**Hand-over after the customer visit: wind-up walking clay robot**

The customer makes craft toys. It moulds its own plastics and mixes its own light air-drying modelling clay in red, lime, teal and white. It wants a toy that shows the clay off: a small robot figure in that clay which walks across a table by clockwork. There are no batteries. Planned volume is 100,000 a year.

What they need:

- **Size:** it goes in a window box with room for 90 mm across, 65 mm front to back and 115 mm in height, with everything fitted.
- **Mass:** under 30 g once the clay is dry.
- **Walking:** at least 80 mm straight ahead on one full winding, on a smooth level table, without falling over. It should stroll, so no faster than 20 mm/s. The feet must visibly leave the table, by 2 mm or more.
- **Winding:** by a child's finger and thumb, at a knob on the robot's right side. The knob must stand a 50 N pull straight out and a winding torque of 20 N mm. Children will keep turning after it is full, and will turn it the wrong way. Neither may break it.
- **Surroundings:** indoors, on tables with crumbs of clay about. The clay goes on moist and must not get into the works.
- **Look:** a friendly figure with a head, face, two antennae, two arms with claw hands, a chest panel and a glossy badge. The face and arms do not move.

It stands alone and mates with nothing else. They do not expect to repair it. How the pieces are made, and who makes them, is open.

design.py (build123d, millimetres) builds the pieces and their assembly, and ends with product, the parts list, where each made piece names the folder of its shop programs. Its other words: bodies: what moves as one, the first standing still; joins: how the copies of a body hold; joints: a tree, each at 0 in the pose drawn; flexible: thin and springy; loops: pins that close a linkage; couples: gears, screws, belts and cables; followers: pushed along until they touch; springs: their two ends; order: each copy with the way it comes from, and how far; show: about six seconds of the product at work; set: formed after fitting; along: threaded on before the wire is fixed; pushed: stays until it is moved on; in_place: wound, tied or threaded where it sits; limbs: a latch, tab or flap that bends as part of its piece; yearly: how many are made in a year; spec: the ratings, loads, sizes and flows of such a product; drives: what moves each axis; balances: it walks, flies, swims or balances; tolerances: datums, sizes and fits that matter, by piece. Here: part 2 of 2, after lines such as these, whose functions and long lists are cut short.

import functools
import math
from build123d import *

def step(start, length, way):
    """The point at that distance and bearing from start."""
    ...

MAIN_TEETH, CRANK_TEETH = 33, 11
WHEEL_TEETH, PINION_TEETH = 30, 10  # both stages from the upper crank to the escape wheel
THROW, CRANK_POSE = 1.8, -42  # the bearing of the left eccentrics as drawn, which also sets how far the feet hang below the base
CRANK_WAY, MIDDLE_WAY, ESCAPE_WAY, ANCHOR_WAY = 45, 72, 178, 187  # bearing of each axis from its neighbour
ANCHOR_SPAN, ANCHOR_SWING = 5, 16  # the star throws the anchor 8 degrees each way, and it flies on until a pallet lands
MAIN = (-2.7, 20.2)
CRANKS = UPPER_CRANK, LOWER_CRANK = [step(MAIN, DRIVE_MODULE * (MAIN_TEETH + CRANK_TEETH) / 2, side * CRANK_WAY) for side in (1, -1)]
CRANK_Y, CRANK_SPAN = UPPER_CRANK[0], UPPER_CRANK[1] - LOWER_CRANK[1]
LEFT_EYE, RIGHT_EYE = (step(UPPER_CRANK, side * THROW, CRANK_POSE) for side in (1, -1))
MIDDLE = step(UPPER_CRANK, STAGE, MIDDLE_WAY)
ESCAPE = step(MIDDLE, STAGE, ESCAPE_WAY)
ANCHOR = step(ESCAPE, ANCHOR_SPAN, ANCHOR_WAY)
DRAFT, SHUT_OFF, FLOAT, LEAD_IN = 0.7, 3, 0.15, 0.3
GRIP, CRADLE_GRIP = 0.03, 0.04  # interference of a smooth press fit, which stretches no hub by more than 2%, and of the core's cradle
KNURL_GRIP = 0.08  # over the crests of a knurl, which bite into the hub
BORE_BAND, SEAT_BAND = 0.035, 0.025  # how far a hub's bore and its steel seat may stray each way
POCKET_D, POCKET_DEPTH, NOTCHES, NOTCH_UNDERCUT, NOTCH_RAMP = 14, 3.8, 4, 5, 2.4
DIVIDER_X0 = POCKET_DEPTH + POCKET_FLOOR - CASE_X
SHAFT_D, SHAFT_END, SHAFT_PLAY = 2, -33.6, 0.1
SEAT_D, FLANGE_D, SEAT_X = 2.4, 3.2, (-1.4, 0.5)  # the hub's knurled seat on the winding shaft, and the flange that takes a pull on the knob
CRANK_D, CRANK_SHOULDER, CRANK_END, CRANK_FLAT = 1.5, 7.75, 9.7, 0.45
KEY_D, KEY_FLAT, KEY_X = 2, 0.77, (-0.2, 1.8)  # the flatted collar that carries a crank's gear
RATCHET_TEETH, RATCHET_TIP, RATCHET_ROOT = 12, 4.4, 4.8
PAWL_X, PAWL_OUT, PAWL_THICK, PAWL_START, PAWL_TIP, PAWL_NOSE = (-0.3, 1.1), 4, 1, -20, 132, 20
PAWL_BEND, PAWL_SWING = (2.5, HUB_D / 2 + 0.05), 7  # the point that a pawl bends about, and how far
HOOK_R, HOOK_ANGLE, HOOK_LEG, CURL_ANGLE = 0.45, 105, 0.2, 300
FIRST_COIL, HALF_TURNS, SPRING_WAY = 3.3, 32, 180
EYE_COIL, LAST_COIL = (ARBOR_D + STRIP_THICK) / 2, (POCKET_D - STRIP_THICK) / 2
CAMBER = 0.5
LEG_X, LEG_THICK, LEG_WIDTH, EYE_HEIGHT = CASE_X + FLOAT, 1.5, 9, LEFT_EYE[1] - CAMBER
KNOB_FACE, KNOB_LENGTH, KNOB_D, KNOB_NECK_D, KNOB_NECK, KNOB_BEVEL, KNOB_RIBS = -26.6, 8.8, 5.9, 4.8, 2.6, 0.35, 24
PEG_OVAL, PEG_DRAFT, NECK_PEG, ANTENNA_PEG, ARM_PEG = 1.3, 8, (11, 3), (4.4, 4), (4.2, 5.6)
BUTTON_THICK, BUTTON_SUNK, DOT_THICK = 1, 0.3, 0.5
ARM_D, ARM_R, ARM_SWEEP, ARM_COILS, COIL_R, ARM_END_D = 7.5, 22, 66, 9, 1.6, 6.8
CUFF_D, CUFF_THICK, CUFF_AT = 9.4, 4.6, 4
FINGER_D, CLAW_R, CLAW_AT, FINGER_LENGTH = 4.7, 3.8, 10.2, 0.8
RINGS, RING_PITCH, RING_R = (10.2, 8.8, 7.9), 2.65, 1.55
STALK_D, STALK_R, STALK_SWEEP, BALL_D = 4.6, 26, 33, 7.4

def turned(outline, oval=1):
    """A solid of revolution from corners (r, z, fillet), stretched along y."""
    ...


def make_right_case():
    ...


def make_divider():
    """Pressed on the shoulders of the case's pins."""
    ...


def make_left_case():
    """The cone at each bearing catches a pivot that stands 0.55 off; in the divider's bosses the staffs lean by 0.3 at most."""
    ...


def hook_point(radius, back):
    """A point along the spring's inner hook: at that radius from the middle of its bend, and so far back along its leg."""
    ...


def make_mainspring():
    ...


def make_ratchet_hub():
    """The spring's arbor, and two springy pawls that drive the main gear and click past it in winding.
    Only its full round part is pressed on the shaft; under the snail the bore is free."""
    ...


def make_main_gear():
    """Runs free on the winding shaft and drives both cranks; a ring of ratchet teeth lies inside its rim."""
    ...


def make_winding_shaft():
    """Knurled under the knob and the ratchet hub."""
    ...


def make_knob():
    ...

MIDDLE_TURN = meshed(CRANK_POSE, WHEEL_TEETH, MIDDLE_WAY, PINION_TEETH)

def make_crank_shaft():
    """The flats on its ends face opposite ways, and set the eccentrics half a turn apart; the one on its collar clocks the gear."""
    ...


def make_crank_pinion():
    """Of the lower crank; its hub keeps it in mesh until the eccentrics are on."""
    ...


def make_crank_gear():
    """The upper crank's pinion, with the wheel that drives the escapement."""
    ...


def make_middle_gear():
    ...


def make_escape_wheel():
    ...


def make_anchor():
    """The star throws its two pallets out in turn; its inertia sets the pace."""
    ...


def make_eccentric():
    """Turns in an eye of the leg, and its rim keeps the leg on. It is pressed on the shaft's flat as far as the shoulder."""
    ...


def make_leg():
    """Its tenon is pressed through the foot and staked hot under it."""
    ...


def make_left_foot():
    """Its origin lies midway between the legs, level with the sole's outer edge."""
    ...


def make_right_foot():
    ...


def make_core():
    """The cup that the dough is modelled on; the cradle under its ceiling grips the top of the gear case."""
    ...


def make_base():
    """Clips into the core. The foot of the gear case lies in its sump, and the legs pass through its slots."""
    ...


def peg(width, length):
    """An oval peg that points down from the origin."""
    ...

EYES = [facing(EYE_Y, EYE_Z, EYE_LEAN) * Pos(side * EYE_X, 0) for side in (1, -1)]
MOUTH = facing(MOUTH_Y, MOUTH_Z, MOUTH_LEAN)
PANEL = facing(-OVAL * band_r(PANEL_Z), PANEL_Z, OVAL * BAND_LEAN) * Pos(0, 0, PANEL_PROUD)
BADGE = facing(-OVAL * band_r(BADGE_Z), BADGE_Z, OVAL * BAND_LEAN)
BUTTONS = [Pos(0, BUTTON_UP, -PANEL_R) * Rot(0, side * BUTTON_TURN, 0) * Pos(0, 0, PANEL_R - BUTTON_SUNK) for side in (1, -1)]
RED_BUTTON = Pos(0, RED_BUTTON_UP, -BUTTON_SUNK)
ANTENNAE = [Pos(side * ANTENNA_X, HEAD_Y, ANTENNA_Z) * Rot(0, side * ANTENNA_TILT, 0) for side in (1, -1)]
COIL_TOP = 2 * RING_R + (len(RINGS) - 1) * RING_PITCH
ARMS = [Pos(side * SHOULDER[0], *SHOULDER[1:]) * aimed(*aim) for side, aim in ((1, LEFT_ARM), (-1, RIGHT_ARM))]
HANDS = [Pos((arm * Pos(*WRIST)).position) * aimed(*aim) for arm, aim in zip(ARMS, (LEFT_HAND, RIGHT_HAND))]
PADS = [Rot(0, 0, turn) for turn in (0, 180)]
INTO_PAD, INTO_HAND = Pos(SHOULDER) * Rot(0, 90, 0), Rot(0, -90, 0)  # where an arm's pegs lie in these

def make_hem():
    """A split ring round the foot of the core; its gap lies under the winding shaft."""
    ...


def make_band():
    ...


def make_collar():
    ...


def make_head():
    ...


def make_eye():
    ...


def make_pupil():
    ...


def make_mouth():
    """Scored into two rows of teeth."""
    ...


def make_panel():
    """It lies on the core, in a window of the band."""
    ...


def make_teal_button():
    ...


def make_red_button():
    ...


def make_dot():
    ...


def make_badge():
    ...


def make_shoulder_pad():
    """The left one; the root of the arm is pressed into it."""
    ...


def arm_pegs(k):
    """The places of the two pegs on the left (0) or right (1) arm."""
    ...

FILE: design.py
def arm(k):
    """A coiled roll that leaves the origin along x and curves toward y."""
    coil = turned([(0, -COIL_R, 0), (ARM_D / 2, -COIL_R, COIL_R - 0.01), (ARM_D / 2, COIL_R, COIL_R - 0.01), (0, COIL_R, 0)])
    with BuildPart() as roll:
        for n in range(ARM_COILS + 2):
            with Locations(Pos(0, ARM_R) * Rot(0, 0, ARM_SWEEP * n / (ARM_COILS + 1)) * Pos(0, -ARM_R) * Rot(0, 90, 0)):
                if 0 < n <= ARM_COILS:
                    add(coil)
                else:
                    Sphere(ARM_END_D / 2)
        for place in arm_pegs(k):
            add(place * peg(*ARM_PEG))
    return roll.part


def make_left_arm():
    return arm(0)


def make_right_arm():
    return arm(1)


def make_hand():
    """A cuff with a claw along x; its origin is the middle of the arm's end."""
    half = CUFF_THICK / 2
    cuff = turned([(0, -half, 0), (CUFF_D / 2, 0.1 - half, half - 0.2), (CUFF_D / 2, half - 0.1, half - 0.2), (0, half, 0)])
    with BuildPart() as hand:
        with BuildSketch(Plane.YZ.offset(CLAW_AT)):
            with Locations((CLAW_R, 0)):
                Circle(FINGER_D / 2)
        revolve(axis=Axis((CLAW_AT, 0, 0), (0, 0, 1)), revolution_arc=180)
        finger = turned([(0, 0, 0), (FINGER_D / 2, 0, 0), (FINGER_D / 2, FINGER_LENGTH + FINGER_D / 2, FINGER_D / 2 - 0.1), (0, FINGER_LENGTH + FINGER_D / 2, 0)])
        for side in (1, -1):
            add(Pos(CLAW_AT, side * CLAW_R) * Rot(0, 90, 0) * finger)
        add(Pos(CUFF_AT, 0) * Rot(0, 90, 0) * cuff)
        Sphere(ARM_END_D / 2, rotation=(0, 0, 180), mode=Mode.SUBTRACT)
        add(INTO_HAND * peg(*ARM_PEG), mode=Mode.SUBTRACT)
    return hand.part


def antenna_base():
    with BuildPart() as base:
        with BuildSketch(Plane.XZ):
            for k, d in enumerate(RINGS):
                with Locations((0, RING_R + k * RING_PITCH)):
                    SlotOverall(d, 2 * RING_R)
            split(bisect_by=Plane.YZ)
        revolve()
        add(peg(*ANTENNA_PEG))
    return base.part


def make_antenna():
    """Three rings, and a stalk that rises from them and curves back, with its ball."""
    with BuildPart() as antenna:
        with BuildSketch(Plane.XY.offset(COIL_TOP)):
            Circle(STALK_D / 2)
        revolve(axis=Axis((0, STALK_R, COIL_TOP), (-1, 0, 0)), revolution_arc=STALK_SWEEP)
        with Locations(Pos(0, STALK_R, COIL_TOP) * Rot(-STALK_SWEEP, 0, 0) * Pos(0, -STALK_R)):
            Sphere(BALL_D / 2)
        add(antenna_base())
    return antenna.part


def on_axis(at=(0, 0), turn=0, x=0):
    """The place of a piece whose z lies along x, through (y, z)."""
    return Plane.YZ.offset(x).location * Pos(*at) * Rot(0, 0, turn)


LEG_MIDDLE, SPRING_X = LEG_X + LEG_THICK / 2, DIVIDER_X0 - POCKET_DEPTH / 2
SPRING = on_axis(MAIN, SPRING_WAY, SPRING_X) * Rot(180, 0, 0)

if __name__ == "__main__":
    crank_shaft, eccentric, leg, eye, pupil = make_crank_shaft(), make_eccentric(), make_leg(), make_eye(), make_pupil()
    button, pad, hand, antenna = make_teal_button(), make_shoulder_pad(), make_hand(), make_antenna()
    assembly = Compound(children=[
        on_axis() * make_right_case(),  # Right case-1
        on_axis() * make_divider(),  # Divider-1
        on_axis() * make_left_case(),  # Left case-1
        SPRING * make_mainspring(),  # Mainspring-1
        on_axis(MAIN) * make_winding_shaft(),  # Winding shaft-1
        on_axis(MAIN, SPRING_WAY) * make_ratchet_hub(),  # Ratchet hub-1
        on_axis(MAIN, SPRING_WAY) * make_main_gear(),  # Main gear-1
        on_axis(MAIN, x=KNOB_FACE) * Rot(180, 0, 0) * make_knob(),  # Knob-1
        *[on_axis(at, CRANK_POSE) * crank_shaft for at in CRANKS],  # Crank shaft
        on_axis(UPPER_CRANK, CRANK_POSE) * make_crank_gear(),  # Crank gear-1
        on_axis(LOWER_CRANK, CRANK_POSE) * make_crank_pinion(),  # Crank pinion-1
        on_axis(MIDDLE, MIDDLE_TURN) * make_middle_gear(),  # Intermediate gear-1
        on_axis(ESCAPE) * make_escape_wheel(),  # Escape wheel-1
        on_axis(ANCHOR, ANCHOR_WAY - 180) * make_anchor(),  # Anchor-1
        *[on_axis(at, CRANK_POSE) * Rot(0, turn, 0) * eccentric for at in CRANKS for turn in (0, 180)],  # Eccentric
        on_axis(LEFT_EYE, x=LEG_X) * leg,  # Leg-1
        on_axis(RIGHT_EYE, x=-LEG_X - LEG_THICK) * leg,  # Leg-2
        Pos(0, LEFT_EYE[0], CAMBER) * make_left_foot(),  # Left foot-1
        Pos(0, RIGHT_EYE[0], RIGHT_EYE[1] - EYE_HEIGHT) * make_right_foot(),  # Right foot-1
        Location() * make_base(),  # Base-1
        Location() * make_core(),  # Core-1
        Location() * make_hem(),  # Hem-1
        Location() * make_band(),  # Waist band-1
        Location() * make_collar(),  # Collar-1
        Location() * make_head(),  # Head-1
        *[place * eye for place in EYES],  # Eye
        *[place * Pos(0, 0, -BUTTON_SUNK) * pupil for place in EYES],  # Pupil
        MOUTH * make_mouth(),  # Mouth-1
        *[place * antenna for place in ANTENNAE],  # Antenna
        PANEL * make_panel(),  # Chest panel-1
        *[PANEL * place * button for place in BUTTONS],  # Teal button
        PANEL * RED_BUTTON * make_red_button(),  # Red button-1
        PANEL * RED_BUTTON * Pos(0, 0, BUTTON_THICK) * make_dot(),  # Button dot-1
        BADGE * make_badge(),  # Badge-1
        *[place * pad for place in PADS],  # Shoulder pad
        ARMS[0] * make_left_arm(),  # Left arm-1
        ARMS[1] * make_right_arm(),  # Right arm-1
        *[place * hand for place in HANDS],  # Hand
    ])


def made(material, finish, *names):
    return {name: {"folder": name.lower().replace(" ", "_"), "material": material, "finish": finish} for name in names}


def hinge(name, on, moves, at, x=2):
    return {"name": name, "type": "hinge", "on": on, "moves": moves, "at": [x, *at], "axis": [-1, 0, 0]}


def pawl_limb(name, side):
    corners = [(-PAWL_OUT, PAWL_BEND[1], PAWL_X[0] - FLOAT / 3), (PAWL_OUT, RATCHET_TIP, PAWL_X[1] + FLOAT / 3)]
    xs, ys, zs = zip(*((side * x, -side * y, z) for x, y, z in corners))
    root = on_axis(MAIN, SPRING_WAY) * Pos(side * PAWL_BEND[0], -side * PAWL_BEND[1], sum(PAWL_X) / 2)
    return {"name": name, "of": "Ratchet hub-1", "box": [[min(xs), min(ys), min(zs)], [max(xs), max(ys), max(zs)]],
            "at": list(root.position), "axis": [-1, 0, 0], "range": [0, PAWL_SWING]}


def mesh(follows, drive, ratio, *between):
    return {"follows": follows, "drive": drive, "ratio": -ratio, "between": list(between)}


def put(way, travel, *copies):
    return {"put": list(copies), "from": way, "travel": travel}


def held(band, *seats):
    """Round faces about the piece's z, each as (diameter, from, to), that are held within that band each way."""
    return {"features": [{"at": [0, d / 2, (z0 + z1) / 2], "size": [-band, band]} for d, z0, z1 in seats]}


def along(place, way):
    """That direction of a placed piece, in the product's frame."""
    return list((place * Pos(way)).position - place.position)


RUN_SPEED, SHOW_WIND, PAWL_DROP = 270, 3 * 360, 10
FROM_LEFT, FROM_RIGHT, FROM_FRONT, FROM_ABOVE, FROM_BELOW = [1, 0, 0], [-1, 0, 0], [0, -1, 0], [0, 0, 1], [0, 0, -1]
WHITE, RED, LIME, TEAL = "#f4f3f5 plastic", "#e04a58 plastic", "#a6d162 plastic", "#4cc4b6 plastic"
SIDES = ((1, "Left", FROM_LEFT), (2, "Right", FROM_RIGHT))

product = {
    "name": "Wind-up walking dough robot toy",
    "yearly": 100000,
    "pieces": {
        **made("ABS", WHITE, "Right case", "Divider", "Left case", "Left foot", "Right foot", "Base", "Core"),
        **made("acetal (POM)", WHITE, "Ratchet hub", "Knob", "Crank gear", "Crank pinion", "Escape wheel"),
        "Leg": {"folder": "leg", "material": "acetal (POM)", "finish": WHITE, "set": True},
        **made("PA6", "#efe9d8 plastic", "Main gear", "Intermediate gear", "Anchor", "Eccentric"),
        **made("bolt steel 23MnB4", "nickel", "Winding shaft", "Crank shaft"),
        "Mainspring": {"folder": "mainspring", "material": "spring steel", "finish": "spring steel", "flexible": True},
        **made("foam", LIME, "Hem", "Collar"),
        **made("foam", RED, "Waist band", "Eye", "Antenna", "Red button"),
        **made("foam", TEAL, "Head", "Teal button"),
        **made("foam", WHITE, "Pupil", "Mouth", "Chest panel", "Button dot", "Shoulder pad", "Left arm", "Right arm", "Hand"),
        **made("ABS", "#d92b2f plastic", "Badge"),
    },
    "bodies": {
        "body": ["Right case-1"],
        "main gear": ["Main gear-1"],
        "winder": ["Winding shaft-1", "Ratchet hub-1", "Knob-1"],
        "upper crank": ["Crank shaft-1", "Crank gear-1", "Eccentric-1", "Eccentric-2"],
        "lower crank": ["Crank shaft-2", "Crank pinion-1", "Eccentric-3", "Eccentric-4"],
        "intermediate gear": ["Intermediate gear-1"],
        "escape wheel": ["Escape wheel-1"],
        "anchor": ["Anchor-1"],
        "left leg": ["Leg-1", "Left foot-1"],
        "right leg": ["Leg-2", "Right foot-1"],
    },
    "joins": [
        *([a, b, "press"] for a, b in [
            ("Right case-1", "Divider-1"), ("Winding shaft-1", "Ratchet hub-1"), ("Winding shaft-1", "Knob-1"),
            ("Crank shaft-1", "Crank gear-1"), ("Crank shaft-1", "Eccentric-1"), ("Crank shaft-1", "Eccentric-2"),
            ("Crank shaft-2", "Crank pinion-1"), ("Crank shaft-2", "Eccentric-3"), ("Crank shaft-2", "Eccentric-4")]),
        ["Leg-1", "Left foot-1", "stake"], ["Leg-2", "Right foot-1", "stake"], ["Base-1", "Core-1", "snap"],
        ["Right case-1", "Left case-1", "glue"],  # a drop of solvent cement in each post
        *([a, b, "glue"] for a, b in [
            ("Hem-1", "Core-1"), ("Waist band-1", "Core-1"), ("Collar-1", "Core-1"), ("Collar-1", "Waist band-1"), ("Head-1", "Collar-1"),
            ("Mouth-1", "Head-1"), ("Chest panel-1", "Waist band-1"), ("Chest panel-1", "Core-1"), ("Badge-1", "Waist band-1"),
            ("Red button-1", "Chest panel-1"), ("Button dot-1", "Red button-1")]),
        *([a, b, "glue"] for k, side, _ in SIDES for a, b in [
            (f"Eye-{k}", "Head-1"), (f"Pupil-{k}", f"Eye-{k}"), (f"Antenna-{k}", "Head-1"), (f"Teal button-{k}", "Chest panel-1"),
            (f"Shoulder pad-{k}", "Waist band-1"), (f"{side} arm-1", f"Shoulder pad-{k}"), (f"Hand-{k}", f"{side} arm-1")]),
    ],
    # The bands of the hubs' press fits lie evenly about the drawn sizes. A knurl is measured over its crests.
    "tolerances": {
        "Winding shaft": held(SEAT_BAND, (SHAFT_D, SHAFT_END, KNOB_FACE), (SEAT_D, *SEAT_X)),
        "Knob": held(BORE_BAND, (SHAFT_D - KNURL_GRIP, 0, KNOB_FACE - SHAFT_END)),
        "Ratchet hub": held(BORE_BAND, (SEAT_D - KNURL_GRIP, *SEAT_X)),
        "Crank shaft": held(SEAT_BAND, (CRANK_D, -CRANK_END, -CRANK_SHOULDER), (KEY_D, *KEY_X), (CRANK_D, CRANK_SHOULDER, CRANK_END)),
        "Crank gear": held(BORE_BAND, (KEY_D - GRIP, *KEY_X)),
        "Crank pinion": held(BORE_BAND, (KEY_D - GRIP, *KEY_X)),
        "Eccentric": held(BORE_BAND, (CRANK_D - GRIP, CRANK_SHOULDER, CRANK_END)),
    },
    "joints": [
        # Neither of these has an end: past full wind the spring's tail slips, and past run-down its hook rides over the arbor.
        hinge("run", "body", "main gear", MAIN),
        {**hinge("wind", "main gear", "winder", MAIN), "axis": [1, 0, 0]},  # the ratchet: the knob clicks past the standing main gear
        hinge("upper crank", "body", "upper crank", UPPER_CRANK),
        hinge("lower crank", "body", "lower crank", LOWER_CRANK),
        hinge("intermediate", "body", "intermediate gear", MIDDLE),
        hinge("escape", "body", "escape wheel", ESCAPE),
        {**hinge("anchor", "body", "anchor", ANCHOR), "range": [-ANCHOR_SWING, ANCHOR_SWING]},
        hinge("left hip", "upper crank", "left leg", LEFT_EYE, LEG_MIDDLE),
        hinge("right hip", "upper crank", "right leg", RIGHT_EYE, -LEG_MIDDLE),
    ],
    "loops": [{"between": [leg, "lower crank"], "type": "slot", "at": [x, y, z - CRANK_SPAN], "axis": [1, 0, 0], "along": [0, 0, 1]}
              for leg, x, (y, z) in (("left leg", LEG_MIDDLE, LEFT_EYE), ("right leg", -LEG_MIDDLE, RIGHT_EYE))],
    "couples": [
        mesh("upper crank", "run", MAIN_TEETH / CRANK_TEETH, "Crank gear-1", "Main gear-1"),
        mesh("lower crank", "run", MAIN_TEETH / CRANK_TEETH, "Crank pinion-1", "Main gear-1"),
        mesh("intermediate", "upper crank", WHEEL_TEETH / PINION_TEETH, "Intermediate gear-1", "Crank gear-1"),
        mesh("escape", "intermediate", WHEEL_TEETH / PINION_TEETH, "Escape wheel-1", "Intermediate gear-1"),
    ],
    "limbs": [pawl_limb("pawl A", 1), pawl_limb("pawl B", -1)],
    "followers": [
        {"joint": "anchor", "between": ["Anchor-1", "Escape wheel-1"], "pushed": True},
        {"joint": "pawl A", "between": ["pawl A", "Main gear-1"], "toward": -1},
        {"joint": "pawl B", "between": ["pawl B", "Main gear-1"], "toward": -1},
    ],
    "springs": [{"copy": "Mainspring-1", "from": ["body", [SPRING_X, *step(MAIN, LAST_COIL + HOOK_R, SPRING_WAY)]],
                 "to": ["winder", list((SPRING * Pos(*hook_point(HOOK_R, HOOK_LEG))).position)]}],
    # There are no cells, cables, boards or controller. The spring turns the ratchet hub, whose pawls carry the main gear round;
    # its torque falls as it runs
    "drives": [{"joint": "run", "by": ["Mainspring-1", "Ratchet hub-1"], "rated": 0.0044, "peak": 0.0079, "speed": RUN_SPEED}],
    "balances": True,
    # Spring, bearings, teeth, pallets, eccentrics and the legs' inner faces get a trace of silicone grease as they go in.
    "order": [
        {"put": ["Right case-1"]},
        put(FROM_LEFT, 12, "Mainspring-1"),
        put(FROM_LEFT, 12, "Divider-1"),
        {"group": "arbor", "steps": [{"put": ["Ratchet hub-1"]}, put(FROM_LEFT, 38, "Winding shaft-1")]},
        put(FROM_LEFT, 45, "@arbor"),
        put(FROM_LEFT, 12, "Main gear-1"),
        put(FROM_LEFT, 14, "Escape wheel-1"),
        put(FROM_LEFT, 14, "Anchor-1"),
        # The nest under the case takes the right-hand flats of both cranks the same way round, so that they mesh in step.
        {"group": "lower crank", "steps": [{"put": ["Crank shaft-2"]}, put(FROM_LEFT, 12, "Crank pinion-1")]},
        put(FROM_LEFT, 20, "@lower crank"),
        {"group": "upper crank", "steps": [{"put": ["Crank shaft-1"]}, put(FROM_LEFT, 12, "Crank gear-1")]},
        put(FROM_LEFT, 20, "@upper crank"),
        put(FROM_LEFT, 14, "Intermediate gear-1"),
        put(FROM_LEFT, 14, "Left case-1"),
        put(FROM_LEFT, 8, "Leg-1"),
        put(FROM_LEFT, 8, "Eccentric-1", "Eccentric-3"),
        put(FROM_RIGHT, 30, "Leg-2"),
        put(FROM_RIGHT, 30, "Eccentric-2", "Eccentric-4"),
        # An anvil backs the winding shaft's left end, which the core covers later.
        put(FROM_RIGHT, 12, "Knob-1"),
        put(FROM_BELOW, 22, "Base-1"),
        put(FROM_ABOVE, 32, "Core-1"),
        put(FROM_BELOW, 10, "Right foot-1"),
        put(FROM_BELOW, 10, "Left foot-1"),
        {"put": ["Hem-1"], "in_place": "opened"},
        put(FROM_ABOVE, 26, "Waist band-1"),
        put(FROM_ABOVE, 10, "Collar-1"),
        put(FROM_ABOVE, 10, "Head-1"),
        put(FROM_FRONT, 8, "Eye-1", "Eye-2", "Mouth-1"),
        put(FROM_FRONT, 5, "Pupil-1", "Pupil-2"),
        put(FROM_FRONT, 10, "Chest panel-1", "Badge-1"),
        put(FROM_FRONT, 5, "Teal button-1", "Teal button-2", "Red button-1"),
        put(FROM_FRONT, 5, "Button dot-1"),
        put(FROM_ABOVE, 8, "Antenna-1", "Antenna-2"),
        *(put(way, 8, copy) for (k, side, out), wrist in zip(SIDES, HANDS)
          for copy, way in ((f"Shoulder pad-{k}", out), (f"{side} arm-1", out), (f"Hand-{k}", along(wrist, (1, 0, 0))))),
    ],
    "show": [
        {"move": {"wind": SHOW_WIND + PAWL_DROP}, "seconds": 1.5},
        {"move": {"run": SHOW_WIND}, "seconds": SHOW_WIND / RUN_SPEED, "steady": True},
    ],
    "spec": {
        "grams": 21,
        "size": [78, None, 100],
        "use": "toy",
        "loads": [{"on": "Knob-1", "newtons": 50, "way": FROM_RIGHT, "at": [KNOB_FACE - KNOB_LENGTH / 2, *MAIN]}, {"joint": "wind", "newton_metres": 0.02}],
    },
}
